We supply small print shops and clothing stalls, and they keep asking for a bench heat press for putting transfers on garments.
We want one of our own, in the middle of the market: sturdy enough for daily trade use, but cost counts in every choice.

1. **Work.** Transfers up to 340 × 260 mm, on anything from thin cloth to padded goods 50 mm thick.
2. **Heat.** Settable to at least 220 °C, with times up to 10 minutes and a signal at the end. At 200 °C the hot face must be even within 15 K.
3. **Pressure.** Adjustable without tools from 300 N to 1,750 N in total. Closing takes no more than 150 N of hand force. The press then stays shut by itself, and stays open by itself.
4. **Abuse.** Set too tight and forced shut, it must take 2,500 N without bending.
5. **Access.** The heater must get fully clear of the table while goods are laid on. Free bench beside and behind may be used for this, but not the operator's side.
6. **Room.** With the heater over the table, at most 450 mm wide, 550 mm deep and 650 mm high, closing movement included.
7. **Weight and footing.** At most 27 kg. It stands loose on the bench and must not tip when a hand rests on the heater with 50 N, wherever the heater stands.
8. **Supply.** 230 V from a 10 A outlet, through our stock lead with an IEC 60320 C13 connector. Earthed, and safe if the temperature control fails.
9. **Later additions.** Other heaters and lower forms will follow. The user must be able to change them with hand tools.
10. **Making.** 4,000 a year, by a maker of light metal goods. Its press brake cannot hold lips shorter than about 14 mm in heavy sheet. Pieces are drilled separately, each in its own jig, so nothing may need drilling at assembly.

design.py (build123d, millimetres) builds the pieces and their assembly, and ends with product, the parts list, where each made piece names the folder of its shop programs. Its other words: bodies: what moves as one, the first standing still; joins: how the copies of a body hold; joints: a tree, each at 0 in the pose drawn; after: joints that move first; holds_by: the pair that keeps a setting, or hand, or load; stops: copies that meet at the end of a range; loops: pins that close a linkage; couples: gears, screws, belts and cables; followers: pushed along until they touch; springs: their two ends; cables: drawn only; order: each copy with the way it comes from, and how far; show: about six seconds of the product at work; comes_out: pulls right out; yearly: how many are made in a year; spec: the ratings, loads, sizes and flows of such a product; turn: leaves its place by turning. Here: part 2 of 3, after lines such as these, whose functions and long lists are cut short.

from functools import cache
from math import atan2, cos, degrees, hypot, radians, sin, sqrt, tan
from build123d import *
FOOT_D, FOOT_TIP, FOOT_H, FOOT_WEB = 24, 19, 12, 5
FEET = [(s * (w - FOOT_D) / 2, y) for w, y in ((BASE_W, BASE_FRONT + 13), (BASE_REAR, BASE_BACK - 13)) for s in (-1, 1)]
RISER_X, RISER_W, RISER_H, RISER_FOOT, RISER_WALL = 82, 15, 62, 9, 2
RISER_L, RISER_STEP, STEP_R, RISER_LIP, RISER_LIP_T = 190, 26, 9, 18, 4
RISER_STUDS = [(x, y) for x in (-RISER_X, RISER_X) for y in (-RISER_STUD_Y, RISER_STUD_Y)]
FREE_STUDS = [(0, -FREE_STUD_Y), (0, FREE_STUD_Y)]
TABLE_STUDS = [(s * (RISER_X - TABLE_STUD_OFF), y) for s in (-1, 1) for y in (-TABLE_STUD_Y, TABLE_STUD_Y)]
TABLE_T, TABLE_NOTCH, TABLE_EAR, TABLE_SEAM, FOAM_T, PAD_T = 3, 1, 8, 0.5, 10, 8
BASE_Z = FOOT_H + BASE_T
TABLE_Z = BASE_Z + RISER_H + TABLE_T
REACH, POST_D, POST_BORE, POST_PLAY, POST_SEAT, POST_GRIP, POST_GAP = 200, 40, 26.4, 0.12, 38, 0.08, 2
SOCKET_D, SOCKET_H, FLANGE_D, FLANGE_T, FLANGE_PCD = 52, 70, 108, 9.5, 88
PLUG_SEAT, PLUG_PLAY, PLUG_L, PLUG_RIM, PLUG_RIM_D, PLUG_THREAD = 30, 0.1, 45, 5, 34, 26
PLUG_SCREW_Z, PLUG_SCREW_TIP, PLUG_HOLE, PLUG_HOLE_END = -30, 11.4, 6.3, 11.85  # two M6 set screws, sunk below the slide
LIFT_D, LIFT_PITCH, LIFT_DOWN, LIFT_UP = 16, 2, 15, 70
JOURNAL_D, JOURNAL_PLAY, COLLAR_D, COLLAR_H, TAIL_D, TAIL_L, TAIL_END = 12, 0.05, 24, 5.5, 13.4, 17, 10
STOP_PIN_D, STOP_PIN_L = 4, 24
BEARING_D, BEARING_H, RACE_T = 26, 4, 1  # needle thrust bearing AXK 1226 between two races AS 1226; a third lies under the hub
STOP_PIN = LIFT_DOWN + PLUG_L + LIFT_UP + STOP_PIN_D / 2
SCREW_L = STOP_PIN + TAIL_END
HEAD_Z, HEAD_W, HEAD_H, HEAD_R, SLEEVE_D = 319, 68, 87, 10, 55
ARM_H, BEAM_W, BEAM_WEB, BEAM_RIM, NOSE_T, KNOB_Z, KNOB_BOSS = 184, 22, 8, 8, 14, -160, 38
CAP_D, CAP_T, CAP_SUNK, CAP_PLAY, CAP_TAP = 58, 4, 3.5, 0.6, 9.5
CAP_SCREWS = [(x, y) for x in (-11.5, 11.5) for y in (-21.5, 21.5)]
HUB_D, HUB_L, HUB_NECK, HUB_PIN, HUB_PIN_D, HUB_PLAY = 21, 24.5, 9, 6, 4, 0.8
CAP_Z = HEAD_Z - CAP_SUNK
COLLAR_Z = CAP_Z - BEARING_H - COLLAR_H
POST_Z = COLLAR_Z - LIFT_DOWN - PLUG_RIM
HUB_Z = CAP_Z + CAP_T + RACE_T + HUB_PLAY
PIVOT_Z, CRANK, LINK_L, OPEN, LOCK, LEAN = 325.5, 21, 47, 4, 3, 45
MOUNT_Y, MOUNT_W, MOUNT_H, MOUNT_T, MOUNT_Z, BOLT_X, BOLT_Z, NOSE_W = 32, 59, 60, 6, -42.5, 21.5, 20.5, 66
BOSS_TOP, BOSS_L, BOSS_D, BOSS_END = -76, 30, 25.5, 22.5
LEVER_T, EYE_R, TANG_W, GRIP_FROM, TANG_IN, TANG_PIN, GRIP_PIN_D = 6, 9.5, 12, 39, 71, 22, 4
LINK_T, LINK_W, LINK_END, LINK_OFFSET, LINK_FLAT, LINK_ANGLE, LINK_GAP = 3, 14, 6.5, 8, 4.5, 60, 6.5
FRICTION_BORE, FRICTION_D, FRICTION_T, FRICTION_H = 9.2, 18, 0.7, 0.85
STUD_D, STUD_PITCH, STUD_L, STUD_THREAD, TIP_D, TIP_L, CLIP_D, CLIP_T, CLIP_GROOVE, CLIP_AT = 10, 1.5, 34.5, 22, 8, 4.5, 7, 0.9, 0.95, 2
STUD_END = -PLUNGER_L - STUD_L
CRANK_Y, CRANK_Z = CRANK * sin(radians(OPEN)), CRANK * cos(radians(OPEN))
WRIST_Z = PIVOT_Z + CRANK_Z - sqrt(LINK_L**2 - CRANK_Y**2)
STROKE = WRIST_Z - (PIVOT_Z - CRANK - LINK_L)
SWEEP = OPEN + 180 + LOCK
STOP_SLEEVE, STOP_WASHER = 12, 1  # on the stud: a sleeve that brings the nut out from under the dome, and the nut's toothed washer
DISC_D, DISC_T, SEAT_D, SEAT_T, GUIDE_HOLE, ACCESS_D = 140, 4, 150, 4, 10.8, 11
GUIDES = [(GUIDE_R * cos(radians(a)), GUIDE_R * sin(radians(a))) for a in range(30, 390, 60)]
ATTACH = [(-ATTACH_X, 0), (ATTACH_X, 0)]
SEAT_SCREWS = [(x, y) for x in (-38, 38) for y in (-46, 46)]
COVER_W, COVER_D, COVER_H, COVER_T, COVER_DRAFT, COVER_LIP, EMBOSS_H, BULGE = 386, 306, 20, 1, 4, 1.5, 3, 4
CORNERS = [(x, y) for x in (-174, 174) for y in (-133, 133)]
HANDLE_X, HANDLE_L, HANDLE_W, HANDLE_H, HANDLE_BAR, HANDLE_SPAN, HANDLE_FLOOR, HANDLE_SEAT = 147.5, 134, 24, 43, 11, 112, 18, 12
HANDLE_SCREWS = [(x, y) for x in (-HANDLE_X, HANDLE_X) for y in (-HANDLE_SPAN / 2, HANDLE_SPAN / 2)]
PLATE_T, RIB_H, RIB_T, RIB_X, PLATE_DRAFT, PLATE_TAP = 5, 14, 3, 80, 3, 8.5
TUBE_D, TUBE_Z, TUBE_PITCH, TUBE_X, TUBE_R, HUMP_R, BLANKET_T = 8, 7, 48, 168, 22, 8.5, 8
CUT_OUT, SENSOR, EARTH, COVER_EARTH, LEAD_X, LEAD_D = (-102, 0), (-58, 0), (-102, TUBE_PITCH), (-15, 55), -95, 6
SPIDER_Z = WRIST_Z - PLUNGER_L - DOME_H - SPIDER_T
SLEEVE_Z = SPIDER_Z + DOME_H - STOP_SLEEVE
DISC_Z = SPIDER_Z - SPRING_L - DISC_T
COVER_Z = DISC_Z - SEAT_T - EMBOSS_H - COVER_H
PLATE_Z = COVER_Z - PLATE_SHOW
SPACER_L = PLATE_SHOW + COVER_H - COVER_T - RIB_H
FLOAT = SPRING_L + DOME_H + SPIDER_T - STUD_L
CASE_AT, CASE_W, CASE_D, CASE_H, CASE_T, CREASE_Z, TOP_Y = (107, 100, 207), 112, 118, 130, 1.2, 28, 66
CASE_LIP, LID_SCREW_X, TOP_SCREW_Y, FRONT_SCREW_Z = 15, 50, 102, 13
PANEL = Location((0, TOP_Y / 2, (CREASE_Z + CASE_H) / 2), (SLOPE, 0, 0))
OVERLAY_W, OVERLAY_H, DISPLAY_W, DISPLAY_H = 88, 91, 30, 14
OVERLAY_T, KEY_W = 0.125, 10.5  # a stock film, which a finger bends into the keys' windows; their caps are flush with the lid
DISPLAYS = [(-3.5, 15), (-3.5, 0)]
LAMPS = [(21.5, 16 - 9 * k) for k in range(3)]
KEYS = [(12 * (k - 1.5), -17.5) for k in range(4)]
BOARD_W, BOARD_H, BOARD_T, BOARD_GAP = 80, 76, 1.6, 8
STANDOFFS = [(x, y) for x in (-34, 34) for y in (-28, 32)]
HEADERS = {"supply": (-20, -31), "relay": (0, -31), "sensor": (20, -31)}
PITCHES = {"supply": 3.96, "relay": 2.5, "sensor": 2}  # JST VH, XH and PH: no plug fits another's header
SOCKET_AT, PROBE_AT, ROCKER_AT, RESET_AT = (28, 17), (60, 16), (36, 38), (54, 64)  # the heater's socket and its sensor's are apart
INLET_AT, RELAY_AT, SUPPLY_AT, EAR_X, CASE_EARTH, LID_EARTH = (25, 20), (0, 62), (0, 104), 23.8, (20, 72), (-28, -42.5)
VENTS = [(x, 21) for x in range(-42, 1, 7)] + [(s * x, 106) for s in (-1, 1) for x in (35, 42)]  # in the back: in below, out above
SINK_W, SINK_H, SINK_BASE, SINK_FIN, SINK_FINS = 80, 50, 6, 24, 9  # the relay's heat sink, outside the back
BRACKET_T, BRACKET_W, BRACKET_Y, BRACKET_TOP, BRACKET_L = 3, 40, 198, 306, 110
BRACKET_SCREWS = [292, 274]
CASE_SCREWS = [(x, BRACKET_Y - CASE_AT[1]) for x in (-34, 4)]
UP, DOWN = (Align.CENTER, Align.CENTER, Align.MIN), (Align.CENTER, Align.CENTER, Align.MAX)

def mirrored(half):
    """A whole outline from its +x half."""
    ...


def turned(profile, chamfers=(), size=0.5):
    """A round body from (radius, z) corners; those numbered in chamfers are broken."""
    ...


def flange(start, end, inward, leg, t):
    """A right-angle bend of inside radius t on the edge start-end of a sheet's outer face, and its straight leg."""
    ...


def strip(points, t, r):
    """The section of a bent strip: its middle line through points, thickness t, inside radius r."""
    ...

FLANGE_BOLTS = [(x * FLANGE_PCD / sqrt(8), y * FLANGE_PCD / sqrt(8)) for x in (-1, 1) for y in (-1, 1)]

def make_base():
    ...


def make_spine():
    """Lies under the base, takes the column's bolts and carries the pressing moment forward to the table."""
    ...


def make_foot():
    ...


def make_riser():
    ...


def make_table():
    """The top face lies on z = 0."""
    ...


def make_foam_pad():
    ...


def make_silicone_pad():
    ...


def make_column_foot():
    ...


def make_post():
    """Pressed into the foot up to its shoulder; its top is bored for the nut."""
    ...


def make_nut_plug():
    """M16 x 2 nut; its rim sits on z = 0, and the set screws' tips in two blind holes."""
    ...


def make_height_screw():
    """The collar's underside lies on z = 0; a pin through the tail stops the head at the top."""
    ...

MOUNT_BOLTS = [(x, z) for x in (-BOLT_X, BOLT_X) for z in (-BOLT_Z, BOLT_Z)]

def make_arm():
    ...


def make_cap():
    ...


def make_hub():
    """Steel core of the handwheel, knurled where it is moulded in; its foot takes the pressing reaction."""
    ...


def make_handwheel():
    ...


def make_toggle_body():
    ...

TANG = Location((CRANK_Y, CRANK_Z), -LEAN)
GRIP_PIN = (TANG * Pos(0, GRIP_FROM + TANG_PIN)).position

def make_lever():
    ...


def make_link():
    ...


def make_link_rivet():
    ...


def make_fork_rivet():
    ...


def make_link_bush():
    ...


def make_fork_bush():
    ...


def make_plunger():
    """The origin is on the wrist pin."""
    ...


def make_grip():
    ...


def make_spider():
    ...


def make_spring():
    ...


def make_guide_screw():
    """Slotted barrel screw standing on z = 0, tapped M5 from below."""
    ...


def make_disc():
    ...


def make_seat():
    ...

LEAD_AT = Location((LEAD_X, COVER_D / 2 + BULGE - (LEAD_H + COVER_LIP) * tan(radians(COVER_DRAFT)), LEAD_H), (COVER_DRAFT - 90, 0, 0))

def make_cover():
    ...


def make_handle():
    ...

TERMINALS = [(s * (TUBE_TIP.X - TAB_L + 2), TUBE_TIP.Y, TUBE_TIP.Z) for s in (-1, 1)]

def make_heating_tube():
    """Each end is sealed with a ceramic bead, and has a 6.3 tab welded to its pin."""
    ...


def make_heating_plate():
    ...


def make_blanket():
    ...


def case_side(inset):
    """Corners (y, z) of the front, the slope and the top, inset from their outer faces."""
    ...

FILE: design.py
def side_wall(low, rear):
    """The flat of a side wall, and the three edges of it that carry the lid's lips."""
    corners = [Vector(p) for p in case_side(3 * CASE_T)]
    corners[0].Y, corners[3].X = low, rear
    lips = [(a + (b - a).normalized() * 2, b - (b - a).normalized() * 2) for a, b in zip(corners, corners[1:])]
    return [*corners, Vector(rear, low)], lips


# The left wall is folded from the floor and the right from the back, so that the brake reaches every bend
FOLD_X, FOLD_Y, CASE_GAP = CASE_W / 2 - 2 * CASE_T, CASE_D - 2 * CASE_T, CASE_T + 0.3

BACK_H, BACK_FOLD = CASE_H - 2 * CASE_T - CASE_GAP, CASE_W / 2 - CASE_LIP - 2
WALLS = {-1: side_wall(2 * CASE_T, CASE_D - CASE_GAP), 1: side_wall(0, FOLD_Y)}
LID_SCREWS = [place for x in (-LID_SCREW_X, LID_SCREW_X) for place in (Location((x, 0, FRONT_SCREW_Z), (90, 0, 0)), PANEL * Pos(x, 0), Pos(x, TOP_SCREW_Y, CASE_H))]
RELAY_EARS, SUPPLY_EARS = ([(x + s * EAR_X, z) for s in (-1, 1)] for x, z in (RELAY_AT, SUPPLY_AT))


def case_cuts():
    """Openings of the left wall, the right wall and the back."""
    with BuildSketch() as left:
        with Locations(PROBE_AT):
            Circle(8.15)  # M16 x 1 panel socket, with two flats
            Rectangle(17, 15.1, mode=Mode.INTERSECT)
        with Locations(SOCKET_AT):
            Circle(10.15)  # M20 x 1 panel socket, with two flats
            with GridLocations(0, 20.9, 1, 2):
                Rectangle(9, 2, mode=Mode.SUBTRACT)
    with BuildSketch() as right:
        with Locations(ROCKER_AT):
            Rectangle(13.1, 19.4)  # 13 x 19 rocker
        with Locations(RESET_AT):
            Circle(3.6)
    with BuildSketch() as back:
        with Locations(INLET_AT):
            Rectangle(27.6, 20)  # IEC 60320 C14 inlet
        with Locations(*RELAY_EARS, *SUPPLY_EARS):
            Circle(2.25)
        with Locations(*VENTS):
            SlotOverall(24, 3, rotation=90)
    return left.sketch, right.sketch, back.sketch


def case_floor():
    right, front = CASE_W / 2 - CASE_GAP, 3 * CASE_T
    with BuildSketch() as floor:
        Polygon((2 - FOLD_X, CASE_GAP), (right, CASE_GAP), (right, FOLD_Y), (-FOLD_X, FOLD_Y), (-FOLD_X, front), (2 - FOLD_X, front), align=None)
        with Locations(*CASE_SCREWS):
            Circle(2.7, mode=Mode.SUBTRACT)  # M4 self-clinching nuts
        with Locations(CASE_EARTH):
            Circle(2, mode=Mode.SUBTRACT)
    return floor.sketch


def make_case():
    t, x, (left, right, back) = CASE_T, CASE_W / 2, case_cuts()
    with BuildPart() as case:
        extrude(case_floor(), t)
        add(flange((-FOLD_X, FOLD_Y), (-FOLD_X, 3 * t), (0, 0, 1), 0, t))
        add(flange((BACK_FOLD, FOLD_Y), (-BACK_FOLD, FOLD_Y), (0, 0, 1), 0, t))
        with Locations((-x, CASE_D - t, 2 * t)):
            Box(x + FOLD_X, t, BACK_H, align=Align.MIN)
        add(flange((FOLD_X, CASE_D, 2 * t), (FOLD_X, CASE_D, CASE_H - 3 * t), (0, -1, 0), 0, t))
        for s, (corners, lips) in WALLS.items():
            with BuildSketch(Plane.YZ.offset(s * x)):
                Polygon(*corners[::-1], align=None)
            extrude(amount=-s * t)
            for lip in lips:
                add(flange(*[(s * x, p.X, p.Y) for p in lip[::s]], (-s, 0, 0), CASE_LIP - 2 * t, t))
        for plane, cuts in ((Plane.YZ.offset(-x), left), (Plane.YZ.offset(x), right), (Plane.XZ.offset(-CASE_D), back)):
            extrude(plane * cuts, t, both=True, mode=Mode.SUBTRACT)
        with Locations(*LID_SCREWS):
            Cylinder(1.15, 3 * t, align=DOWN, mode=Mode.SUBTRACT)
    return case.part


def panel_cuts():
    """Openings for the displays, lamps and keys."""
    with BuildSketch() as cuts:
        (x, high), (_, low) = DISPLAYS
        with Locations((x, (high + low) / 2)):
            RectangleRounded(DISPLAY_W + 1, DISPLAY_H + high - low + 1, 1)
        with Locations(*LAMPS):
            Circle(2.25)
        with Locations(*KEYS):
            RectangleRounded(KEY_W, KEY_W, 1)
    return cuts.sketch


def make_lid():
    with BuildPart() as lid:
        with BuildSketch(Plane.YZ):
            add(strip(case_side(CASE_T / 2), CASE_T, CASE_T))
        extrude(amount=CASE_W / 2, both=True)
        extrude(PANEL * panel_cuts(), -2, mode=Mode.SUBTRACT)
        with Locations(*LID_SCREWS):
            Cylinder(1.8, 2, align=DOWN, mode=Mode.SUBTRACT)
        with Locations(PANEL), Locations(*STANDOFFS):
            Cylinder(2.1, 2, align=DOWN, mode=Mode.SUBTRACT)  # M3 self-clinching standoffs
        with Locations(PANEL * Pos(LID_EARTH)):
            Cylinder(2, 2, align=DOWN, mode=Mode.SUBTRACT)  # earth stud
    return lid.part


def make_overlay():
    """One closed, smoked film: the displays and lamps are read, and the keys pressed, through it."""
    with BuildPart() as overlay:
        with BuildSketch():
            RectangleRounded(OVERLAY_W, OVERLAY_H, 2)
        extrude(amount=OVERLAY_T)
    return overlay.part


def make_board():
    with BuildPart() as board:
        with BuildSketch():
            RectangleRounded(BOARD_W, BOARD_H, 2)
            with Locations(*STANDOFFS):
                Circle(1.6, mode=Mode.SUBTRACT)
        extrude(amount=BOARD_T)
    return board.part


BRACKET_AT = Vector(HEAD_W / 2, BRACKET_Y, CASE_AT[2] - BRACKET_T)
BRACKET_HOLES = [(CASE_AT[0] + x - BRACKET_AT.X, 0) for x, _ in CASE_SCREWS]


def make_bracket():
    """The origin is at the outer corner of the bend."""
    mid = BRACKET_T / 2
    with BuildPart() as bracket:
        with BuildSketch(Plane.XZ):
            add(strip([(mid, BRACKET_TOP - BRACKET_AT.Z), (mid, mid), (BRACKET_L, mid)], BRACKET_T, BRACKET_T))
        extrude(amount=BRACKET_W / 2, both=True)
        with Locations(*BRACKET_HOLES):
            Hole(2.5)
        with Locations([Plane.YZ * Pos(0, z - BRACKET_AT.Z) for z in BRACKET_SCREWS]):
            Hole(3.3)
    return bracket.part


# ---------------------------------------------------------------- bought parts
def pan_screw(d, length):
    """ISO 7045, and the like tapping screw."""
    head, high = {2.9: (5.5, 2.4), 3: (5.6, 2.4), 4: (8, 3.1), 5: (9.5, 3.7)}[d]
    with BuildPart() as screw:
        Cylinder(head / 2, high, align=UP)
        fillet(screw.edges().group_by(Axis.Z)[-1], high * 0.6)
        with Locations((0, 0, high)), PolarLocations(0, 2, 0, 180):
            Box(head / 2, d / 5, high / 2, align=DOWN, mode=Mode.SUBTRACT)
        Cylinder(d / 2, length, align=DOWN)
    return screw.part


def flat_screw(length):
    """ISO 10642 M5."""
    with BuildPart() as screw:
        add(turned([(0, -length), (2.5, -length), (2.5, -3.1), (5.6, 0), (0, 0)]))
        extrude(hexagon(3), -1.9, mode=Mode.SUBTRACT)
    return screw.part


def button_screw(length):
    """ISO 7380 M6."""
    with BuildPart() as screw:
        Cylinder(5.25, 3.3, align=UP)
        fillet(screw.edges().group_by(Axis.Z)[-1], 2.8)
        extrude(Pos(0, 0, 3.3) * hexagon(4), -2, mode=Mode.SUBTRACT)
        Cylinder(3, length, align=DOWN)
    return screw.part


def hexagon(flats):
    with BuildSketch() as section:
        RegularPolygon(flats / 2, 6, major_radius=False)
    return section.sketch


def hex_bolt(length):
    """ISO 4017 M8."""
    d, flats, high = 8, 13, 5.3
    with BuildPart() as bolt:
        extrude(hexagon(flats), high)
        Cone(flats / 2 + 1.7 * high, flats / 2 - 0.1, high, align=UP, mode=Mode.INTERSECT)
        Cylinder(d / 2, length, align=DOWN)
    return bolt.part


def nut(d, flats, high):
    with BuildPart() as body:
        extrude(hexagon(flats), high)
        Hole(d / 2)
    return body.part


def ring(bore, outside, high):
    return turned([(bore / 2, 0), (outside / 2, 0), (outside / 2, high), (bore / 2, high)])


def pin(d, length):
    return turned([(0, 0), (d / 2, 0), (d / 2, length), (0, length)], (1, 2), d / 10)


def spring_pin(d, length):
    """ISO 8751, as fitted: it springs into a drilled hole of its own size."""
    return turned([(d / 3, 0), (d / 2, 0), (d / 2, length), (d / 3, length)], (1, 2), d / 10)


def set_screw(d, length):
    """ISO 4026."""
    with BuildPart() as screw:
        add(turned([(0, -length), (d / 2, -length), (d / 2, 0), (0, 0)], (1,), d / 10))
        extrude(hexagon(d / 2), -d / 2, mode=Mode.SUBTRACT)
    return screw.part


def spacer(length, flats):
    """M5 male-female hexagon spacer; keeps the plate's heat from the cover."""
    with BuildPart() as body:
        extrude(hexagon(flats), length)
        Cylinder(2.5, 7, align=DOWN)
        with Locations((0, 0, length)):
            Cylinder(2.5, length - 2.3, align=DOWN, mode=Mode.SUBTRACT)
    return body.part


def make_clip():
    """DIN 6799, open toward +x."""
    with BuildPart() as clip:
        with BuildSketch():
            Circle(CLIP_D)
            Circle(CLIP_D / 2, mode=Mode.SUBTRACT)
            Rectangle(CLIP_D, 0.9 * CLIP_D, align=(Align.MIN, Align.CENTER), mode=Mode.SUBTRACT)
        extrude(amount=CLIP_T)
    return clip.part


def make_clinch_nut():
    return turned([(2, -0.9), (2.7, -0.9), (2.7, 0), (3.95, 0), (3.95, 2), (2, 2)])


def make_friction_washer():
    """A disc spring as fitted: its rim on z = 0, its bore against the fork."""
    bore, rim = FRICTION_BORE / 2, FRICTION_D / 2
    return turned([(rim, 0), (rim, FRICTION_T), (bore, FRICTION_H), (bore, FRICTION_H - FRICTION_T)])


def make_lock_knob():
    """Star knob with an M8 x 25 stud; the stud's tip is on z = 0."""
    with BuildPart() as knob:
        with BuildSketch(Plane.XY.offset(37)) as star:
            Circle(20)
            with PolarLocations(24, 7):
                Circle(7, mode=Mode.SUBTRACT)
            fillet(star.vertices(), 2)
        extrude(amount=13)
        add(turned([(0, 0), (4, 0), (4, 25), (8, 25), (9, 37), (0, 37)], (1,), 0.8))
    return knob.part


def make_cut_out():
    with BuildPart() as switch:
        add(turned([(0, -6), (2, -6), (2, 0), (8, 0), (8, 7), (0, 7)]))
        with Locations((0, 0, 6.2)):
            Box(4.8, 24, 0.8, align=UP)
    return switch.part


def make_sensor():
    with BuildPart() as probe:
        extrude(hexagon(7), 6)
        Cylinder(2, 6, align=DOWN)
    return probe.part


def make_earth_lug():
    with BuildPart() as lug:
        with BuildSketch():
            Circle(4)
            Rectangle(3.5, 9, align=(Align.CENTER, Align.MIN))
            Circle(2.15, mode=Mode.SUBTRACT)
        extrude(amount=0.8)
    return lug.part


def make_cord_grip():
    """Strain-relief bushing for a 9 mm hole; its barb snaps behind the skirt."""
    r, t = LEAD_D / 2, COVER_T
    return turned([(r, -5), (4.2, -5), (4.9, -t - 0.2), (4.4, -t - 0.2), (4.4, 0), (5.5, 0), (5, 4), (r, 4)])


def make_heater_socket():
    """Mains, with earth; the flange lies outside the wall, on z = 0."""
    with BuildPart() as socket:
        add(turned([(0, -16), (8, -16), (8, -10), (10, -10), (10, 0), (13.5, 0), (13.5, 2), (12, 2), (12, 9), (0, 9)]))
        with GridLocations(18.6 + 2, 0, 2, 1):  # flats, against turning
            Box(2, 14, 10, align=DOWN, mode=Mode.SUBTRACT)
    return socket.part


def make_heater_plug():
    with BuildPart() as plug:
        add(turned([(12, 3), (14, 3), (14, 14), (11.5, 14.5), (11, 28), (8.5, 30), (8.5, 42), (7, 42), (7, 50), (0, 50), (0, 9), (12, 9)]))
        with Locations((0, 0, 8.5)), PolarLocations(14.2, 40):  # knurled ring
            Box(0.8, 0.8, 9, rotation=(0, 0, 45), mode=Mode.SUBTRACT)
    return plug.part


def make_sensor_socket():
    """The flange lies outside the wall, on z = 0."""
    with BuildPart() as socket:
        add(turned([(0, -11), (5, -11), (5, -8), (8, -8), (8, 0), (9.5, 0), (9.5, 1.5), (7.5, 1.5), (7.5, 7), (0, 7)]))
        with GridLocations(14.8 + 2, 0, 2, 1):  # flats, against turning
            Box(2, 10, 8, align=DOWN, mode=Mode.SUBTRACT)
    return socket.part


def make_sensor_plug():
    with BuildPart() as plug:
        add(turned([(7.5, 2), (9, 2), (9, 10), (7.2, 10.5), (6.8, 15), (5.5, 16), (5.5, 24), (4.5, 24), (4.5, 31), (0, 31), (0, 7), (7.5, 7)]))
        with Locations((0, 0, 6)), PolarLocations(9.2, 30):  # knurled ring
            Box(0.8, 0.8, 6, rotation=(0, 0, 45), mode=Mode.SUBTRACT)
        with Locations((0, 0, 27.5)):  # cord clamp and its screws
            Box(14, 4, 5)
            with GridLocations(10, 0, 2, 1):
                Cylinder(1.8, 7, rotation=(90, 0, 0))
    return plug.part

def snap_in(w, h, deep):
    """Body of a panel part behind its bezel on z = 0, with a barb on two sides."""
    with BuildPart() as body:
        Box(w + 2.4, h + 2.4, 2, align=UP)
        Box(w, h, deep, align=DOWN)
        with BuildSketch(Plane.XZ):
            Polygon(*mirrored([(w / 2 - 0.1, -7), (w / 2 + 0.7, -CASE_T - 0.2)]), align=None)
        extrude(amount=3, both=True)
    return body.part


def make_rocker():
    with BuildPart() as switch:
        add(snap_in(19, 12.7, 11))
        with BuildSketch(Plane.XZ):
            Polygon((-8.3, 2), (8.3, 2), (8.3, 5), (0, 3.6), (-8.3, 3.4), align=None)
        extrude(amount=5, both=True)
        with Locations((0, 0, -11)), GridLocations(7, 0, 2, 1):
            Box(0.8, 4.8, 6, align=DOWN)
    return switch.part


def make_inlet():
    """IEC 60320 C14: seen from outside with the earth pin on top, live is the left pin."""
    with BuildPart() as inlet:
        add(snap_in(27.2, 19.6, 17))
        with Locations((0, 0, 2)):
            Box(24, 16, 16, align=DOWN, mode=Mode.SUBTRACT)
        with Locations((-7, -2, -23), (0, 2, -23), (7, -2, -23)):
            Box(2, 4, 21, align=UP)
    return inlet.part


def make_breaker():
    """Its M7 neck passes the wall, whose outer face is z = 0."""
    with BuildPart() as breaker:
        add(turned([(0, -CASE_T), (3.5, -CASE_T), (3.5, 4), (0, 4)]))
        with Locations((0, 0, -CASE_T)):
            Box(20, 13, 20, align=DOWN)
        with Locations((0, 0, -CASE_T - 20)), GridLocations(10, 0, 2, 1):
            Box(0.8, 4.8, 6, align=DOWN)
    return breaker.part


def make_reset_button():
    return turned([(0, 0), (3, 0), (3, 3), (0, 3)], (2,))


def module(h, deep):
    """A potted unit with two ears and four terminals."""
    with BuildPart() as unit:
        Box(2 * EAR_X + 10, h, 2, align=UP)
        Box(2 * EAR_X - 14, h, deep, align=UP)
        with GridLocations(2 * EAR_X, 0, 2, 1):
            Hole(2.25)
        with Locations((0, 0, deep)), GridLocations(24, h - 10, 2, 2):
            Cylinder(3, 2, align=UP)
    return unit.part


def make_heat_sink():
    """Tapped M4 for the relay's ears; the fins stand upright."""
    with BuildPart() as sink:
        Box(SINK_W, SINK_H, SINK_BASE, align=UP)
        with GridLocations(2 * EAR_X, 0, 2, 1):
            Hole(2)
        with Locations((0, 0, SINK_BASE)), GridLocations((SINK_W - 2) / (SINK_FINS - 1), 0, SINK_FINS, 1):
            Box(2, SINK_H, SINK_FIN, align=UP)
    return sink.part

def make_display():
    with BuildPart() as display:
        with BuildSketch():
            RectangleRounded(DISPLAY_W, DISPLAY_H, 0.8)
        extrude(amount=BOARD_GAP)
        with BuildSketch(Plane.XY.offset(BOARD_GAP)):
            with GridLocations(DISPLAY_W / 3 - 1, 0, 3, 1):
                with GridLocations(0, 4.6, 1, 3):
                    Rectangle(3.6, 1)
                with GridLocations(5, 4.6, 2, 2):
                    Rectangle(1, 3.8)
        extrude(amount=-0.3, mode=Mode.SUBTRACT)
    return display.part


def make_lamp():
    with BuildPart() as lamp:
        Cylinder(1.5, BOARD_GAP - 0.1, align=UP)
        fillet(lamp.edges().group_by(Axis.Z)[-1], 1.3)
        Cylinder(2, 4.5, align=UP)
    return lamp.part


def make_key():
    with BuildPart() as key:
        with BuildSketch(Plane.XY.offset(5.5)):
            Circle(3.5)
        extrude(amount=BOARD_GAP - 5.5)
        Box(6, 6, 3.6, align=UP)
        Cylinder(1.75, 5.5, align=UP)
    return key.part


# ---------------------------------------------------------------- places
FLIP, TO_X, TO_FRONT = Rot(180, 0, 0), Plane.YZ.location, Rot(90, 0, 0)
COLUMN, HEAD, PIVOT, HEATER, COVER = Pos(0, REACH), Pos(0, REACH, HEAD_Z), Pos(0, 0, PIVOT_Z), Pos(0, 0, PLATE_Z), Pos(0, 0, COVER_Z)
CRANK_PIN, WRIST_PIN = Vector(0, CRANK_Y, PIVOT_Z + CRANK_Z), Vector(0, 0, WRIST_Z)
GRIP = PIVOT * TO_X * TANG * Pos(0, GRIP_FROM) * Rot(0, -90, 0)
CASE = Pos(CASE_AT)
FACE, BOARD = CASE * PANEL, CASE * PANEL * Pos(0, 0, -BOARD_GAP)
SOCKET, PROBE = (CASE * Location((-CASE_W / 2, *at), (0, -90, 0)) for at in (SOCKET_AT, PROBE_AT))
ROCKER, RESET = (CASE * Location((CASE_W / 2, *at), (0, 90, 0)) for at in (ROCKER_AT, RESET_AT))
INLET = CASE * Location((INLET_AT[0], CASE_D, INLET_AT[1]), (-90, 0, 180))
RELAY, SUPPLY = (CASE * Pos(x, CASE_D - CASE_T, z) * TO_FRONT for x, z in (RELAY_AT, SUPPLY_AT))
EARTHS = [(COVER * Pos(*COVER_EARTH, COVER_H + EMBOSS_H) * FLIP * Rot(0, 0, 90), COVER_T), (CASE * Pos(CASE_EARTH), CASE_T), (FACE * Pos(LID_EARTH) * FLIP, CASE_T)]
LUGS = [HEATER * Pos(*EARTH, RIB_H), *[place * Pos(0, 0, t) for place, t in EARTHS]]  # plate, cover, case, lid

if __name__ == "__main__":
    m4x8, m5x10, m5x20, m5x12, m4_nut, m5_nut, m8_washer = pan_screw(4, 8), pan_screw(5, 10), pan_screw(5, 20), flat_screw(12), nut(4, 7, 3.2), nut(5, 8, 4.7), ring(8.4, 16, 1.6)
    toothed = ring(4.3, 8, 0.5)
    foot, riser, link, link_rivet, spring, guide, handle = make_foot(), make_riser(), make_link(), make_link_rivet(), make_spring(), make_guide_screw(), make_handle()
    assembly = Compound(children=[
        Pos(0, 0, FOOT_H) * make_base(),  # Base-1
        Pos(0, 0, FOOT_H) * make_spine(),  # Spine-1
        *[Pos(p) * foot for p in FEET],  # Foot
        *[Pos(*p, FOOT_H - FOOT_WEB) * FLIP * m5x10 for p in FEET],  # Foot screw
        *[Pos(*p, FOOT_H) * FLIP * pan_screw(5, 25) for p in RISER_STUDS],  # Riser stud
        *[Pos(*p, FOOT_H) * FLIP * m5x20 for p in FREE_STUDS],  # Free stud
        *[Location((x, 0, BASE_Z), (0, 0, 180 * (x > 0))) * riser for x in (-RISER_X, RISER_X)],  # Riser
        *[Pos(*p, BASE_Z + RISER_FOOT) * m5_nut for p in RISER_STUDS],  # Riser nut
        Pos(0, 0, TABLE_Z) * make_table(),  # Table-1
        *[Pos(*p, TABLE_Z) * FLIP * pin(5, 15) for p in TABLE_STUDS],  # Table stud
        *[Pos(*p, TABLE_Z - TABLE_T - RISER_LIP_T) * FLIP * m5_nut for p in TABLE_STUDS],  # Table nut
        Pos(0, 0, TABLE_Z) * make_foam_pad(),  # Foam pad-1
        Pos(0, 0, TABLE_Z + FOAM_T) * make_silicone_pad(),  # Silicone pad-1
        COLUMN * Pos(0, 0, BASE_Z) * make_column_foot(),  # Column foot-1
        *[COLUMN * Pos(*p, BASE_Z + FLANGE_T) * m8_washer for p in FLANGE_BOLTS],  # Column washer
        *[COLUMN * Pos(*p, BASE_Z + FLANGE_T + 1.6) * hex_bolt(25) for p in FLANGE_BOLTS],  # Column bolt
        COLUMN * Pos(0, 0, BASE_Z) * make_post(),  # Post-1
        COLUMN * Pos(0, 0, POST_Z) * make_nut_plug(),  # Nut plug-1
        *[COLUMN * Location((0, 0, POST_Z + PLUG_SCREW_Z), (0, a, 0)) * Pos(0, 0, PLUG_SCREW_TIP + 8) * set_screw(6, 8) for a in (-90, 90)],  # Plug screw
        COLUMN * Pos(0, 0, COLLAR_Z) * make_height_screw(),  # Height screw-1
        COLUMN * Pos(-STOP_PIN_L / 2, 0, COLLAR_Z - STOP_PIN) * TO_X * pin(STOP_PIN_D, STOP_PIN_L),  # Stop pin-1
        COLUMN * Pos(0, 0, CAP_Z - BEARING_H) * ring(JOURNAL_D, BEARING_D, BEARING_H - RACE_T),  # Thrust bearing-1
        COLUMN * Pos(0, 0, CAP_Z - RACE_T) * ring(JOURNAL_D, BEARING_D, RACE_T),  # Thrust race-1
        HEAD * make_arm(),  # Arm-1
        COLUMN * Pos(0, 0, CAP_Z) * make_cap(),  # Cap-1
        *[COLUMN * Pos(*p, CAP_Z + CAP_T) * pan_screw(4, 12) for p in CAP_SCREWS],  # Cap screw
        COLUMN * Pos(0, 0, CAP_Z + CAP_T) * ring(JOURNAL_D, BEARING_D, RACE_T),  # Thrust washer-1
        COLUMN * Pos(0, 0, HUB_Z) * make_hub(),  # Hub-1
        COLUMN * Pos(0, 0, HUB_Z + HUB_NECK) * make_handwheel(),  # Handwheel-1
        COLUMN * Pos(-10, 0, HUB_Z + HUB_PIN) * TO_X * pin(HUB_PIN_D, 20),  # Hub pin-1
        HEAD * Location((0, (POST_D - POST_PLAY) / 2, KNOB_Z), (-90, 0, 0)) * make_lock_knob(),  # Lock knob-1
        PIVOT * make_toggle_body(),  # Toggle body-1
        *[PIVOT * Pos(x, MOUNT_Y - MOUNT_T, MOUNT_Z + z) * TO_FRONT * m8_washer for x, z in MOUNT_BOLTS],  # Toggle washer
        *[PIVOT * Pos(x, MOUNT_Y - MOUNT_T - 1.6, MOUNT_Z + z) * TO_FRONT * hex_bolt(20) for x, z in MOUNT_BOLTS],  # Toggle bolt
        PIVOT * TO_X * make_lever(),  # Lever-1
        PIVOT * TO_X * make_fork_bush(),  # Fork bush-1
        *[PIVOT * Rot(0, a, 0) * Pos(0, 0, LEVER_T / 2) * make_friction_washer() for a in (-90, 90)],  # Friction washer
        PIVOT * TO_X * make_fork_rivet(),  # Fork rivet-1
        GRIP * make_grip(),  # Grip-1
        PIVOT * TO_X * Pos(GRIP_PIN) * Pos(0, 0, -9) * spring_pin(GRIP_PIN_D, 18),  # Grip pin-1
        *[Plane(WRIST_PIN + (s * LINK_GAP / 2, 0, 0), CRANK_PIN - WRIST_PIN, (s, 0, 0)).location * link for s in (-1, 1)],  # Link
        *[Pos(p) * TO_X * make_link_bush() for p in (CRANK_PIN, WRIST_PIN)],  # Link bush
        *[Pos(p) * TO_X * link_rivet for p in (CRANK_PIN, WRIST_PIN)],  # Link rivet
        Pos(WRIST_PIN) * make_plunger(),  # Plunger-1
        Pos(0, 0, SPIDER_Z) * make_spider(),  # Spider-1
        Pos(0, 0, SLEEVE_Z) * ring(10.5, 18, STOP_SLEEVE),  # Stop sleeve-1
        Pos(0, 0, SLEEVE_Z) * FLIP * ring(10.5, 18, STOP_WASHER),  # Spider washer-1
        Pos(0, 0, SLEEVE_Z - STOP_WASHER) * FLIP * nut(STUD_D, 16, 8.4),  # Spider nut-1
        Pos(0, 0, WRIST_Z + STUD_END + CLIP_AT) * make_clip(),  # Spider clip-1
        *[Pos(*p, DISC_Z + DISC_T) * spring for p in GUIDES],  # Spring
        *[Pos(*p, DISC_Z + DISC_T) * guide for p in GUIDES],  # Guide screw
        Pos(0, 0, DISC_Z) * make_disc(),  # Disc-1
        *[Pos(*p, DISC_Z + 0.1) * FLIP * m5x12 for p in GUIDES],  # Disc screw
        Pos(0, 0, DISC_Z - SEAT_T) * make_seat(),  # Seat plate-1
        *[Pos(*p, DISC_Z - 0.1) * m5x12 for p in SEAT_SCREWS],  # Seat screw
        *[Pos(*p, DISC_Z + DISC_T) * m5x20 for p in ATTACH],  # Attachment screw
        COVER * make_cover(),  # Cover-1
        *[COVER * Pos(*p, COVER_H) * m5x10 for p in CORNERS],  # Cover screw
        *[COVER * Pos(x, 0, COVER_H) * handle for x in (-HANDLE_X, HANDLE_X)],  # Handle
        *[COVER * Pos(*p, COVER_H + HANDLE_SEAT) * m5x20 for p in HANDLE_SCREWS],  # Handle screw
        *[COVER * Pos(*p, COVER_H - COVER_T) * FLIP * m5_nut for p in HANDLE_SCREWS],  # Handle nut
        COVER * LEAD_AT * make_cord_grip(),  # Cord grip-1
        HEATER * make_heating_plate(),  # Heating plate-1
        HEATER * make_heating_tube(),  # Heating tube-1
        *[HEATER * Pos(*p, RIB_H) * spacer(SPACER_L, 10) for p in CORNERS],  # Corner spacer
        *[HEATER * Pos(*p, RIB_H) * spacer(SPACER_L + EMBOSS_H, 8) for p in ATTACH + SEAT_SCREWS],  # Middle spacer
        HEATER * Pos(0, 0, RIB_H) * make_blanket(),  # Blanket-1
        HEATER * Pos(*CUT_OUT, RIB_H) * make_cut_out(),  # Thermal cut-out-1
        HEATER * Pos(*SENSOR, RIB_H) * make_sensor(),  # Sensor-1
        HEATER * Pos(*EARTH, RIB_H + 1.3) * m4x8,  # Earth screw-1
        Pos(BRACKET_AT) * make_bracket(),  # Bracket-1
        *[Pos(BRACKET_AT.X + BRACKET_T, BRACKET_Y, z) * TO_X * button_screw(12) for z in BRACKET_SCREWS],  # Bracket screw
        CASE * make_case(),  # Case-1
        *[CASE * Pos(*p, CASE_T) * make_clinch_nut() for p in CASE_SCREWS],  # Case nut
        *[CASE * Pos(*p, -BRACKET_T) * FLIP * m4x8 for p in CASE_SCREWS],  # Case screw
        CASE * make_lid(),  # Case lid-1
        *[CASE * place * pan_screw(2.9, 6.5) for place in LID_SCREWS],  # Lid screw
        FACE * make_overlay(),  # Overlay-1
        *[FACE * Pos(p) * FLIP * ring(3, 4.2, BOARD_GAP) for p in STANDOFFS],  # Standoff
        BOARD * Pos(0, 0, -BOARD_T) * make_board(),  # Control board-1
        *[BOARD * Pos(*p, -BOARD_T) * FLIP * pan_screw(3, 6) for p in STANDOFFS],  # Board screw
        *[BOARD * Pos(p) * make_display() for p in DISPLAYS],  # Display
        *[BOARD * Pos(p) * make_lamp() for p in LAMPS],  # Lamp
        *[BOARD * Pos(p) * make_key() for p in KEYS],  # Key
        SOCKET * make_heater_socket(),  # Heater socket-1
        SOCKET * Pos(0, 0, -CASE_T) * FLIP * Rot(0, 0, 30) * nut(20, 24, 4),  # Socket nut-1
        SOCKET * make_heater_plug(),  # Heater plug-1
        PROBE * make_sensor_socket(),  # Sensor socket-1
        PROBE * Pos(0, 0, -CASE_T) * FLIP * Rot(0, 0, 30) * nut(16, 19, 3),  # Sensor nut-1
        PROBE * make_sensor_plug(),  # Sensor plug-1
        ROCKER * make_rocker(),  # Rocker switch-1
        RESET * make_breaker(),  # Breaker-1
        RESET * ring(7, 10, 4),  # Breaker nut-1
        RESET * Pos(0, 0, 4) * make_reset_button(),  # Reset button-1
        INLET * make_inlet(),  # Mains inlet-1
        RELAY * module(44.5, 22),  # Relay-1
        RELAY * Pos(0, 0, -CASE_T) * FLIP * make_heat_sink(),  # Heat sink-1
        *[CASE * Pos(x, CASE_D - CASE_T - 2, z) * TO_FRONT * m4x8 for x, z in RELAY_EARS],  # Relay screw
        SUPPLY * module(24, 18),  # Power supply-1
        *[CASE * Pos(x, CASE_D, z) * TO_FRONT * FLIP * m4x8 for x, z in SUPPLY_EARS],  # Module screw
        *[CASE * Pos(x, CASE_D - CASE_T - 2, z) * TO_FRONT * m4_nut for x, z in SUPPLY_EARS],  # Module nut
        *[place * pin(4, 8) for place, _ in EARTHS],  # Earth stud
        *[place * make_earth_lug() for place in LUGS],  # Earth lug
        *[place * Pos(0, 0, 0.8) * toothed for place in LUGS],  # Earth washer

        *[place * Pos(0, 0, 1.3) * m4_nut for place in LUGS[1:]],  # Earth nut
    ])


def copies(**counts):
    return [f"{name.replace('_', ' ')}-{k + 1}" for name, n in counts.items() for k in range(n)]


def made(folder, material, finish, **more):
    return {"folder": folder, "material": material, "finish": finish, **more}


def bought(name, finish=None, thread=None, **more):
    """thread: male or not, diameter, pitch, and the two z between which it runs."""
    threads = [{"male": m, "d": d, "pitch": p, "from": [0, 0, a], "to": [0, 0, b]} for m, d, p, a, b in thread or []]
    return {"bought": name, **({"finish": finish} if finish else {}), **({"threads": threads} if threads else {}), **more}


def put(names, way, travel):
    return {"put": names.split(", ") if isinstance(names, str) else names, "from": list(way), "travel": travel}


def at(place, x=0, y=0, z=0):
    return (place * Pos(x, y, z)).position


def wire(finish, *points, body="arm", d=2.4):
    """A lead through points, heading at each from the one before to the one after."""
    ways = [(points[min(k + 1, len(points) - 1)] - points[max(k - 1, 0)]).normalized() for k in range(len(points))]
    return {"d": d, "finish": finish, "through": [[body, list(p), list(w)] for p, w in zip(points, ways)]}


def into_header(name, side):
    """The last two points of a lead that ends on one pin of a header on the board's back."""
    return [at(BOARD * Pos(HEADERS[name]), side * PITCHES[name] / 2, 0, -BOARD_T - off) for off in (18, 0)]


X, Y, Z = Vector(1, 0, 0), Vector(0, 1, 0), Vector(0, 0, 1)
OUT, ALONG_TANG = Plane(FACE).z_dir, Plane(GRIP).y_dir
BLACK, ZINC, PLASTIC = "#232326 paint", "zinc steel", "#1c1c1e plastic"
LIVE, NEUTRAL, PE, PLUS, SIGNAL = "brown plastic", "blue plastic", "green-yellow plastic", "red plastic", "black plastic"
GRIP_END = COVER * LEAD_AT
TURNS, WIRE_Z = [360 * lift / LIFT_PITCH for lift in (-LIFT_DOWN, LIFT_UP)], RIB_H + BLANKET_T + 1.5

product = {
    "name": "Swing-away heat press",
    "yearly": 4000,
    "pieces": {
        "Base": made("base", "structural steel S355", BLACK),
        "Spine": made("spine", "structural steel S355", BLACK),
        "Foot": made("foot", "rubber NR", "black rubber"),
        "Riser": made("riser", "aluminium 6063-T6", BLACK),
        "Table": made("table", "structural steel S355", BLACK),  # the sheet is the cold-forming grade S355MC
        "Foam pad": made("foam_pad", "foam", "#e6e4d6 foam"),
        "Silicone pad": made("silicone_pad", "silicone", "#0a64a8 rubber"),
        "Column foot": made("column_foot", "steel C45", BLACK),

        "Post": made("post", "structural steel S355", "chrome"),
        "Nut plug": made("nut_plug", "brass C360", "brass", threads=[{"male": False, "d": LIFT_D, "pitch": LIFT_PITCH, "from": [0, 0, PLUG_RIM], "to": [0, 0, PLUG_RIM - PLUG_THREAD]}]),
        "Height screw": made("height_screw", "free-cutting steel 11SMnPb30", "blackened steel", threads=[{"male": True, "d": LIFT_D, "pitch": LIFT_PITCH, "from": [0, 0, -4], "to": [0, 0, TAIL_L - SCREW_L]}]),
        "Arm": made("arm", "aluminium A356", BLACK),
        "Cap": made("cap", "structural steel S355", BLACK),
        "Hub": made("hub", "free-cutting steel 11SMnPb30", "blackened steel"),
        "Handwheel": made("handwheel", "bakelite", PLASTIC),
        "Toggle body": made("toggle_body", "steel C45", "#161618 paint"),
        "Lever": made("lever", "structural steel S355", ZINC),
        "Link": made("link", "steel C45", ZINC),
        "Fork bush": made("fork_bush", "case-hardening steel 16MnCr5", "blackened steel"),
        "Link bush": made("link_bush", "case-hardening steel 16MnCr5", "blackened steel"),
        "Fork rivet": made("fork_rivet", "bolt steel 23MnB4", ZINC, set=True),
        "Link rivet": made("link_rivet", "bolt steel 23MnB4", ZINC, set=True),
        "Plunger": made("plunger", "free-cutting steel 11SMnPb30", "nickel", threads=[{"male": True, "d": STUD_D, "pitch": STUD_PITCH, "from": [0, 0, STUD_END + TIP_L], "to": [0, 0, STUD_END + STUD_THREAD]}]),
        "Grip": made("grip", "PA6-GF30", PLASTIC),
        "Spider": made("spider", "structural steel S355", BLACK),
        "Spring": made("spring", "spring steel", ZINC),
        "Guide screw": made("guide_screw", "cold-heading steel C10C", ZINC),
        "Disc": made("disc", "structural steel S355", BLACK),
        "Seat plate": made("seat", "mild steel S235", BLACK),
        "Cover": made("cover", "steel DC01", "#2c2b2e paint"),
        "Handle": made("handle", "bakelite", PLASTIC),
        "Heating plate": made("heating_plate", "aluminium A380", "#dcdce0 paint"),  # the coat is PTFE
        "Blanket": made("blanket", "felt", "white felt"),  # the felt is glass-fibre needle mat, good for 550 C
        "Bracket": made("bracket", "structural steel S355", BLACK),  # the sheet is the cold-forming grade S355MC
        "Case": made("case", "steel DC01", "#2c2b2e paint"),
        "Case lid": made("lid", "steel DC01", "#2c2b2e paint"),
        "Overlay": made("overlay", "PET", "#1c1c20 clear"),
        "Control board": made("board", "FR4", "green"),
        **{name: bought(size) for size, names in {
            "ISO7045 M5x10": "Foot screw, Cover screw", "ISO7045 M5x20": "Free stud, Handle screw", "ISO7045 M5x25": "Riser stud",
            "ISO7045 M4x12": "Cap screw", "ISO7045 M4x8": "Earth screw, Case screw, Module screw, Relay screw", "ISO7045 M3x6": "Board screw", "TAPPING 2.9x6.5": "Lid screw",
            "ISO4017 M8x20": "Toggle bolt", "ISO4017 M8x25": "Column bolt", "ISO4032 M10": "Spider nut", "DIN6799 7": "Spider clip", "ISO7089 M8": "Column washer, Toggle washer",
            "ISO10642 M5x12": "Disc screw, Seat screw", "ISO4032 M5": "Riser nut, Table nut, Handle nut", "ISO4032 M4": "Module nut, Earth nut",
            "CLINCH M4": "Case nut", "STUD M5x15": "Table stud", "STUD M4x8": "Earth stud",
            "ISO4026 M6x8": "Plug screw", "ISO2338 4x24": "Stop pin", "ISO2338 4x20": "Hub pin"}.items() for name in names.split(", ")},
        "Bracket screw": bought("ISO7380 M6x12", "blackened steel"),
        "Standoff": bought("STANDOFF M3x8", "blackened steel"),
        "Attachment screw": bought("ISO7045 M5x20", "blackened steel"),
        **{name: bought(f"male-female hexagon spacer M5 x {n}, {flats} across flats", "stainless steel", [(True, 5, 0.8, 0, -7), (False, 5, 0.8, n, 2.3)], material="stainless steel 303", grams=5)
           for name, n, flats in (("Corner spacer", SPACER_L, 10), ("Middle spacer", SPACER_L + EMBOSS_H, 8))},
        **{name: bought("needle thrust bearing AXK 1226 with two races AS 1226, greased", "steel", material="bearing steel 100Cr6", grams=grams)
           for name, grams in (("Thrust bearing", 6), ("Thrust race", 3))},
        "Thrust washer": bought("hardened thrust washer AS 1226, greased", "steel", material="bearing steel 100Cr6", grams=3),
        "Grip pin": bought("coiled spring pin ISO 8751 4 x 18, light duty", ZINC, material="spring steel", grams=0.8),
        "Friction washer": bought("disc spring DIN 2093 B 18 (18 x 9.2 x 0.7, 1.2 high when free)", "blackened steel", material="spring steel", grams=1),
        "Spider washer": bought("toothed lock washer DIN 6798 A M10", ZINC, material="spring steel", grams=1),
        "Stop sleeve": bought("steel spacer sleeve 10.5 x 18 x 12", "blackened steel", material="steel", grams=16),
        "Earth washer": bought("toothed lock washer DIN 6798 A M4, stainless", "stainless steel", material="stainless spring steel 301", grams=0.1),
        "Heat sink": bought("finned aluminium heat sink 80 x 50 x 30 for a solid-state relay, 3.5 K/W, fitted with paste", "black anodised aluminium",
                            material="aluminium 6063-T6", grams=120,
                            threads=[{"male": False, "d": 4, "pitch": 0.7, "from": [x, 0, 0], "to": [x, 0, SINK_BASE]} for x in (-EAR_X, EAR_X)]),
        "Lock knob": bought("star knob 40 with brass-tipped stud M8 x 25", PLASTIC, [(True, 8, 1.25, 0, 25)], material="steel", grams=35),
        "Heating tube": bought("tubular heating element 8 mm, 230 V 1250 W, with ceramic beads and 6.3 mm tabs", "stainless steel", material="stainless steel 304", grams=450),
        "Thermal cut-out": bought("ceramic one-shot thermal cut-out 290 C, 250 V 10 A, M4 stud", "white", [(True, 4, 0.7, 0, -6)], material="ceramic", grams=6),
        "Sensor": bought("NTC temperature sensor 100k, 300 C, M4 stud", "brass", [(True, 4, 0.7, 0, -6)], material="brass", grams=3),
        "Earth lug": bought("ring terminal M4, nickel-plated steel", "nickel", material="steel", grams=0.4),
        "Cord grip": bought("strain-relief grommet with cord clamp for 6 mm lead, PPS", PLASTIC, material="PPS-GF40", grams=1),
        "Heater socket": bought("round screw-locking mains panel socket with earth, female contacts, approved for 250 V 16 A", "nickel", [(True, 20, 1, 0, -10), (True, 24, 1.5, 2, 9)], material="zinc", grams=30),
        "Socket nut": bought("panel nut M20 x 1", "nickel", [(False, 20, 1, 0, 4)], material="brass", grams=6),
        "Heater plug": bought("round screw-locking mains plug with earth and cord clamp, approved for 250 V 16 A", "nickel", [(False, 24, 1.5, 3, 9)], material="zinc", grams=45),
        "Sensor socket": bought("round 16 mm 2-pole panel socket", "nickel", [(True, 16, 1, 0, -8), (True, 15, 1, 1.5, 7)], material="zinc", grams=10),
        "Sensor nut": bought("panel nut M16 x 1", "nickel", [(False, 16, 1, 0, 3)], material="brass", grams=3),
        "Sensor plug": bought("round 16 mm 2-pole plug with cord clamp", "nickel", [(False, 15, 1, 2, 7)], material="zinc", grams=15),
        "Rocker switch": bought("snap-in rocker switch 250 V 10 A", "#a8202a plastic", material="PA6", grams=5),
        "Breaker": bought("resettable fuse (thermal circuit breaker) 250 V 8 A", PLASTIC, [(True, 7, 0.75, -CASE_T, 4)], material="PA6", grams=12),
        "Reset button": bought("resettable fuse (thermal circuit breaker) 250 V 8 A", "#c0282a plastic", material="PA6", grams=0.2),
        "Breaker nut": bought("round panel nut M7 x 0.75", PLASTIC, [(False, 7, 0.75, 0, 4)], material="PA6", grams=0.3),
        "Mains inlet": bought("IEC 60320 C14 snap-in mains inlet 250 V 10 A", PLASTIC, material="PA6", grams=10),
        "Relay": bought("solid-state relay 250 V 25 A, input 3-32 V", PLASTIC, material="PBT-GF30", grams=90),
        "Power supply": bought("enclosed power supply module 230 V to 5 V 3 W, with internal fuse", PLASTIC, material="PBT-GF30", grams=30),
        "Display": bought("3-digit 7-segment LED display 0.4 inch, high-efficiency red, common cathode", "#77747a plastic", material="PC", grams=4),
        "Lamp": bought("LED 3 mm red on spacer", "#d8c8c8 plastic", material="PC", grams=0.2),
        "Key": bought("tactile switch 6 x 6 with round cap", "#55545a plastic", material="PA6", grams=0.6),
    },
    "bodies": {
        "frame": ["Base-1"],
        "arm": copies(Arm=1, Cap=1, Cap_screw=4, Thrust_race=1, Thrust_washer=1, Toggle_body=1, Toggle_washer=4, Toggle_bolt=4, Fork_bush=1, Fork_rivet=1, Bracket=1, Bracket_screw=2,
                      Case=1, Case_nut=2, Case_screw=2, Case_lid=1, Lid_screw=6, Overlay=1, Standoff=4, Control_board=1, Board_screw=4, Display=2, Lamp=3, Key=4,
                      Heater_socket=1, Socket_nut=1, Heater_plug=1, Sensor_socket=1, Sensor_nut=1, Sensor_plug=1, Rocker_switch=1, Breaker=1, Breaker_nut=1, Reset_button=1, Mains_inlet=1,
                      Relay=1, Heat_sink=1, Relay_screw=2, Power_supply=1, Module_screw=2, Module_nut=2)
        + ["Earth stud-2", "Earth stud-3", "Earth nut-2", "Earth nut-3", "Earth lug-3", "Earth lug-4", "Earth washer-3", "Earth washer-4"],
        "screw": copies(Height_screw=1, Stop_pin=1, Thrust_bearing=1, Hub=1, Handwheel=1, Hub_pin=1),
        "knob": ["Lock knob-1"],
        "lever": copies(Lever=1, Friction_washer=2, Grip=1, Grip_pin=1),
        "links": copies(Link=2, Link_bush=2, Link_rivet=2),
        "ram": copies(Plunger=1, Spider=1, Spider_washer=1, Stop_sleeve=1, Spider_nut=1, Spider_clip=1, Spring=6),
        "heater": copies(Guide_screw=6, Disc=1, Disc_screw=6, Seat_plate=1, Seat_screw=4, Attachment_screw=2, Cover=1, Cover_screw=4, Handle=2, Handle_screw=4, Handle_nut=4, Cord_grip=1,
                         Heating_plate=1, Heating_tube=1, Corner_spacer=4, Middle_spacer=6, Blanket=1, Sensor=1, Earth_lug=2, Earth_washer=2, Earth_screw=1, Earth_stud=1, Earth_nut=1) + ["Thermal cut-out-1"],
    },
    "joins": [
        *[[stud, "Table-1", "press"] for stud in copies(Table_stud=4)],
        ["Blanket-1", "Heating plate-1", "rests"], ["Foam pad-1", "Table-1", "rests"], ["Silicone pad-1", "Foam pad-1", "rests"],
        ["Post-1", "Column foot-1", "press"], ["Stop pin-1", "Height screw-1", "press"], ["Handwheel-1", "Hub-1", "overmould"], ["Hub pin-1", "Hub-1", "press"],
        ["Fork rivet-1", "Toggle body-1", "stake"], *[[r, k, "stake"] for r in copies(Link_rivet=2) for k in copies(Link=2)],
        ["Grip pin-1", "Lever-1", "press"], ["Heating plate-1", "Heating tube-1", "overmould"], ["Cord grip-1", "Cover-1", "snap"],
        ["Overlay-1", "Case lid-1", "glue"], *[[s, "Case lid-1", "press"] for s in copies(Standoff=4)],
        *[[part, "Control board-1", "solder"] for part in copies(Display=2, Lamp=3, Key=4)],
        ["Rocker switch-1", "Case-1", "snap"], ["Mains inlet-1", "Case-1", "snap"], *[[part, "Case-1", "press"] for part in copies(Case_nut=2)],
        *[[stud, sheet, "press"] for stud, sheet in zip(copies(Earth_stud=3), ("Cover-1", "Case-1", "Case lid-1"))],
    ],
    "joints": [
        {"name": "column", "type": "turn-slide", "on": "frame", "moves": "arm", "at": [0, REACH, POST_Z], "axis": Z,
         "range": {"slide": [-LIFT_DOWN, LIFT_UP], "turn": [-180, 180]}, "after": {"lock": 180}, "holds_by": ["Lock knob-1", "Post-1"]},
        {"name": "handwheel", "type": "hinge", "on": "arm", "moves": "screw", "at": [0, REACH, HEAD_Z], "axis": Z, "range": TURNS, "after": {"lock": 180}},
        {"name": "lock", "type": "screw", "on": "arm", "moves": "knob", "at": [0, REACH + KNOB_BOSS, HEAD_Z + KNOB_Z], "axis": Y, "pitch": 1.25, "range": [0, 15 * 360], "comes_out": True},
        {"name": "lever", "type": "hinge", "on": "arm", "moves": "lever", "at": [0, 0, PIVOT_Z], "axis": X, "range": [0, SWEEP], "holds_by": ["Friction washer-1", "Toggle body-1"]},
        {"name": "crank pin", "type": "hinge", "on": "lever", "moves": "links", "at": CRANK_PIN, "axis": X},
        {"name": "plunger", "type": "slide", "on": "arm", "moves": "ram", "at": [0, 0, PIVOT_Z + BOSS_TOP], "axis": -Z, "range": [-0.1, STROKE]},
        # The heater also tilts a few degrees on its springs, to lie flat on the work
        {"name": "float", "type": "slide", "on": "ram", "moves": "heater", "at": [0, 0, SPIDER_Z], "axis": Z, "range": [0, FLOAT]},
    ],
    "loops": [{"between": ["links", "ram"], "at": WRIST_PIN, "axis": X}],
    "couples": [{"follows": "column.slide", "drive": "handwheel", "ratio": LIFT_PITCH / 360, "between": ["Nut plug-1", "Height screw-1"]}],
    "followers": [{"joint": "float", "between": ["Heating plate-1", "Silicone pad-1"], "toward": -1}],
    "stops": [{"joint": "lever", "at": 0, "between": ["Lever-1", "Toggle body-1"]}, {"joint": "lever", "at": SWEEP, "between": ["Lever-1", "Toggle body-1"]},
              {"joint": "float", "at": 0, "between": ["Guide screw-1", "Spider-1"]}, {"joint": "float", "at": FLOAT, "between": ["Disc-1", "Plunger-1"]},
              {"joint": "column.slide", "at": -LIFT_DOWN, "between": ["Height screw-1", "Nut plug-1"]},
              {"joint": "column.slide", "at": LIFT_UP, "between": ["Stop pin-1", "Nut plug-1"]}],
    "springs": [{"copy": f"Spring-{k + 1}", "from": ["heater", [*p, DISC_Z + DISC_T]], "to": ["ram", [*p, SPIDER_Z]]} for k, p in enumerate(GUIDES)],
    "cables": [
        # The heater's sleeved five-core lead, which parts for the two plugs
        *[{"d": d, "finish": "#dcdad4 rubber", "through": [
            ["arm", at(socket, z=end), -X], ["arm", [-70, 164, 216], [-1, 0.05, -0.02]], ["arm", [-126, 172, 216], [-1, 0.2, 0]], ["arm", [-147, 180, 198], [0, 0.2, -1]],
            ["heater", [-128, 187, 163], [0.7, 0, -0.7]], ["heater", at(GRIP_END, z=4), -Y], ["heater", at(GRIP_END, z=-5), -Y]]}
          for d, socket, end in ((LEAD_D, SOCKET, 50), (3, PROBE, 31))],
        # In the heater: live through the cut-out and the tube, neutral, earth, and the sensor's pair
        *[wire(colour, at(GRIP_END, z=-5), at(HEATER, LEAD_X + dx, 127, WIRE_Z), at(HEATER, *via, WIRE_Z), at(HEATER, *end), body="heater", d=2) for colour, dx, via, end in (
            (LIVE, -2, (CUT_OUT[0], 24), (CUT_OUT[0], 11, RIB_H + 7)), (NEUTRAL, 0, (10, 75), TERMINALS[1]), (PE, -5, (EARTH[0], 62), (EARTH[0], EARTH[1] + 7, RIB_H + 0.8)),
            (SIGNAL, 3, (-62, 10), (SENSOR[0] - 1.5, 0, RIB_H + 6)), (SIGNAL, 6, (-58, 10), (SENSOR[0] + 1.5, 0, RIB_H + 6)))],
        wire(LIVE, at(HEATER, CUT_OUT[0], -11, RIB_H + 7), at(HEATER, -80, -18, WIRE_Z), at(HEATER, -20, -14, WIRE_Z), at(HEATER, *TERMINALS[0]), body="heater", d=2),
        wire(PE, at(LUGS[0], 0, 7, 0.8), at(HEATER, -92, 62, WIRE_Z), at(HEATER, -40, 60, WIRE_Z), at(LUGS[1], 0, 8, 0.8), body="heater", d=2),
        # In the controller: inlet, breaker, switch, relay, socket; neutral and earth; the 5 V side
        wire(LIVE, at(INLET, -7, -2, -23), at(CASE, 28, 88, 36), at(CASE, 22, 74, 50), at(RESET, 5, 0, -27.2)),
        wire(LIVE, at(RESET, -5, 0, -27.2), at(CASE, 20, 60, 56), at(CASE, 28, 52, 40), at(ROCKER, -3.5, 0, -17)),
        wire(LIVE, at(ROCKER, 3.5, 0, -17), at(CASE, 22, 58, 32), at(CASE, 13, 82, 42), at(RELAY, 12, -16, 24)),
        wire(LIVE, at(RELAY, 12, -16, 24), at(CASE, 20, 86, 64), at(CASE, 19, 88, 90), at(SUPPLY, 12, -7, 20)),
        wire(LIVE, at(RELAY, -12, -16, 24), at(CASE, -22, 78, 36), at(CASE, -30, 44, 26), at(SOCKET, 4, 0, -16)),
        wire(NEUTRAL, at(INLET, 7, -2, -23), at(CASE, 8, 86, 22), at(CASE, -30, 42, 14), at(SOCKET, 0, 4, -16)),
        wire(NEUTRAL, at(INLET, 7, -2, -23), at(CASE, 4, 84, 34), at(CASE, 3, 86, 95), at(SUPPLY, 12, 7, 20)),
        wire(PE, at(INLET, 0, 2, -23), at(CASE, 23, 88, 9), at(LUGS[2], 0, 8, 0.8)),
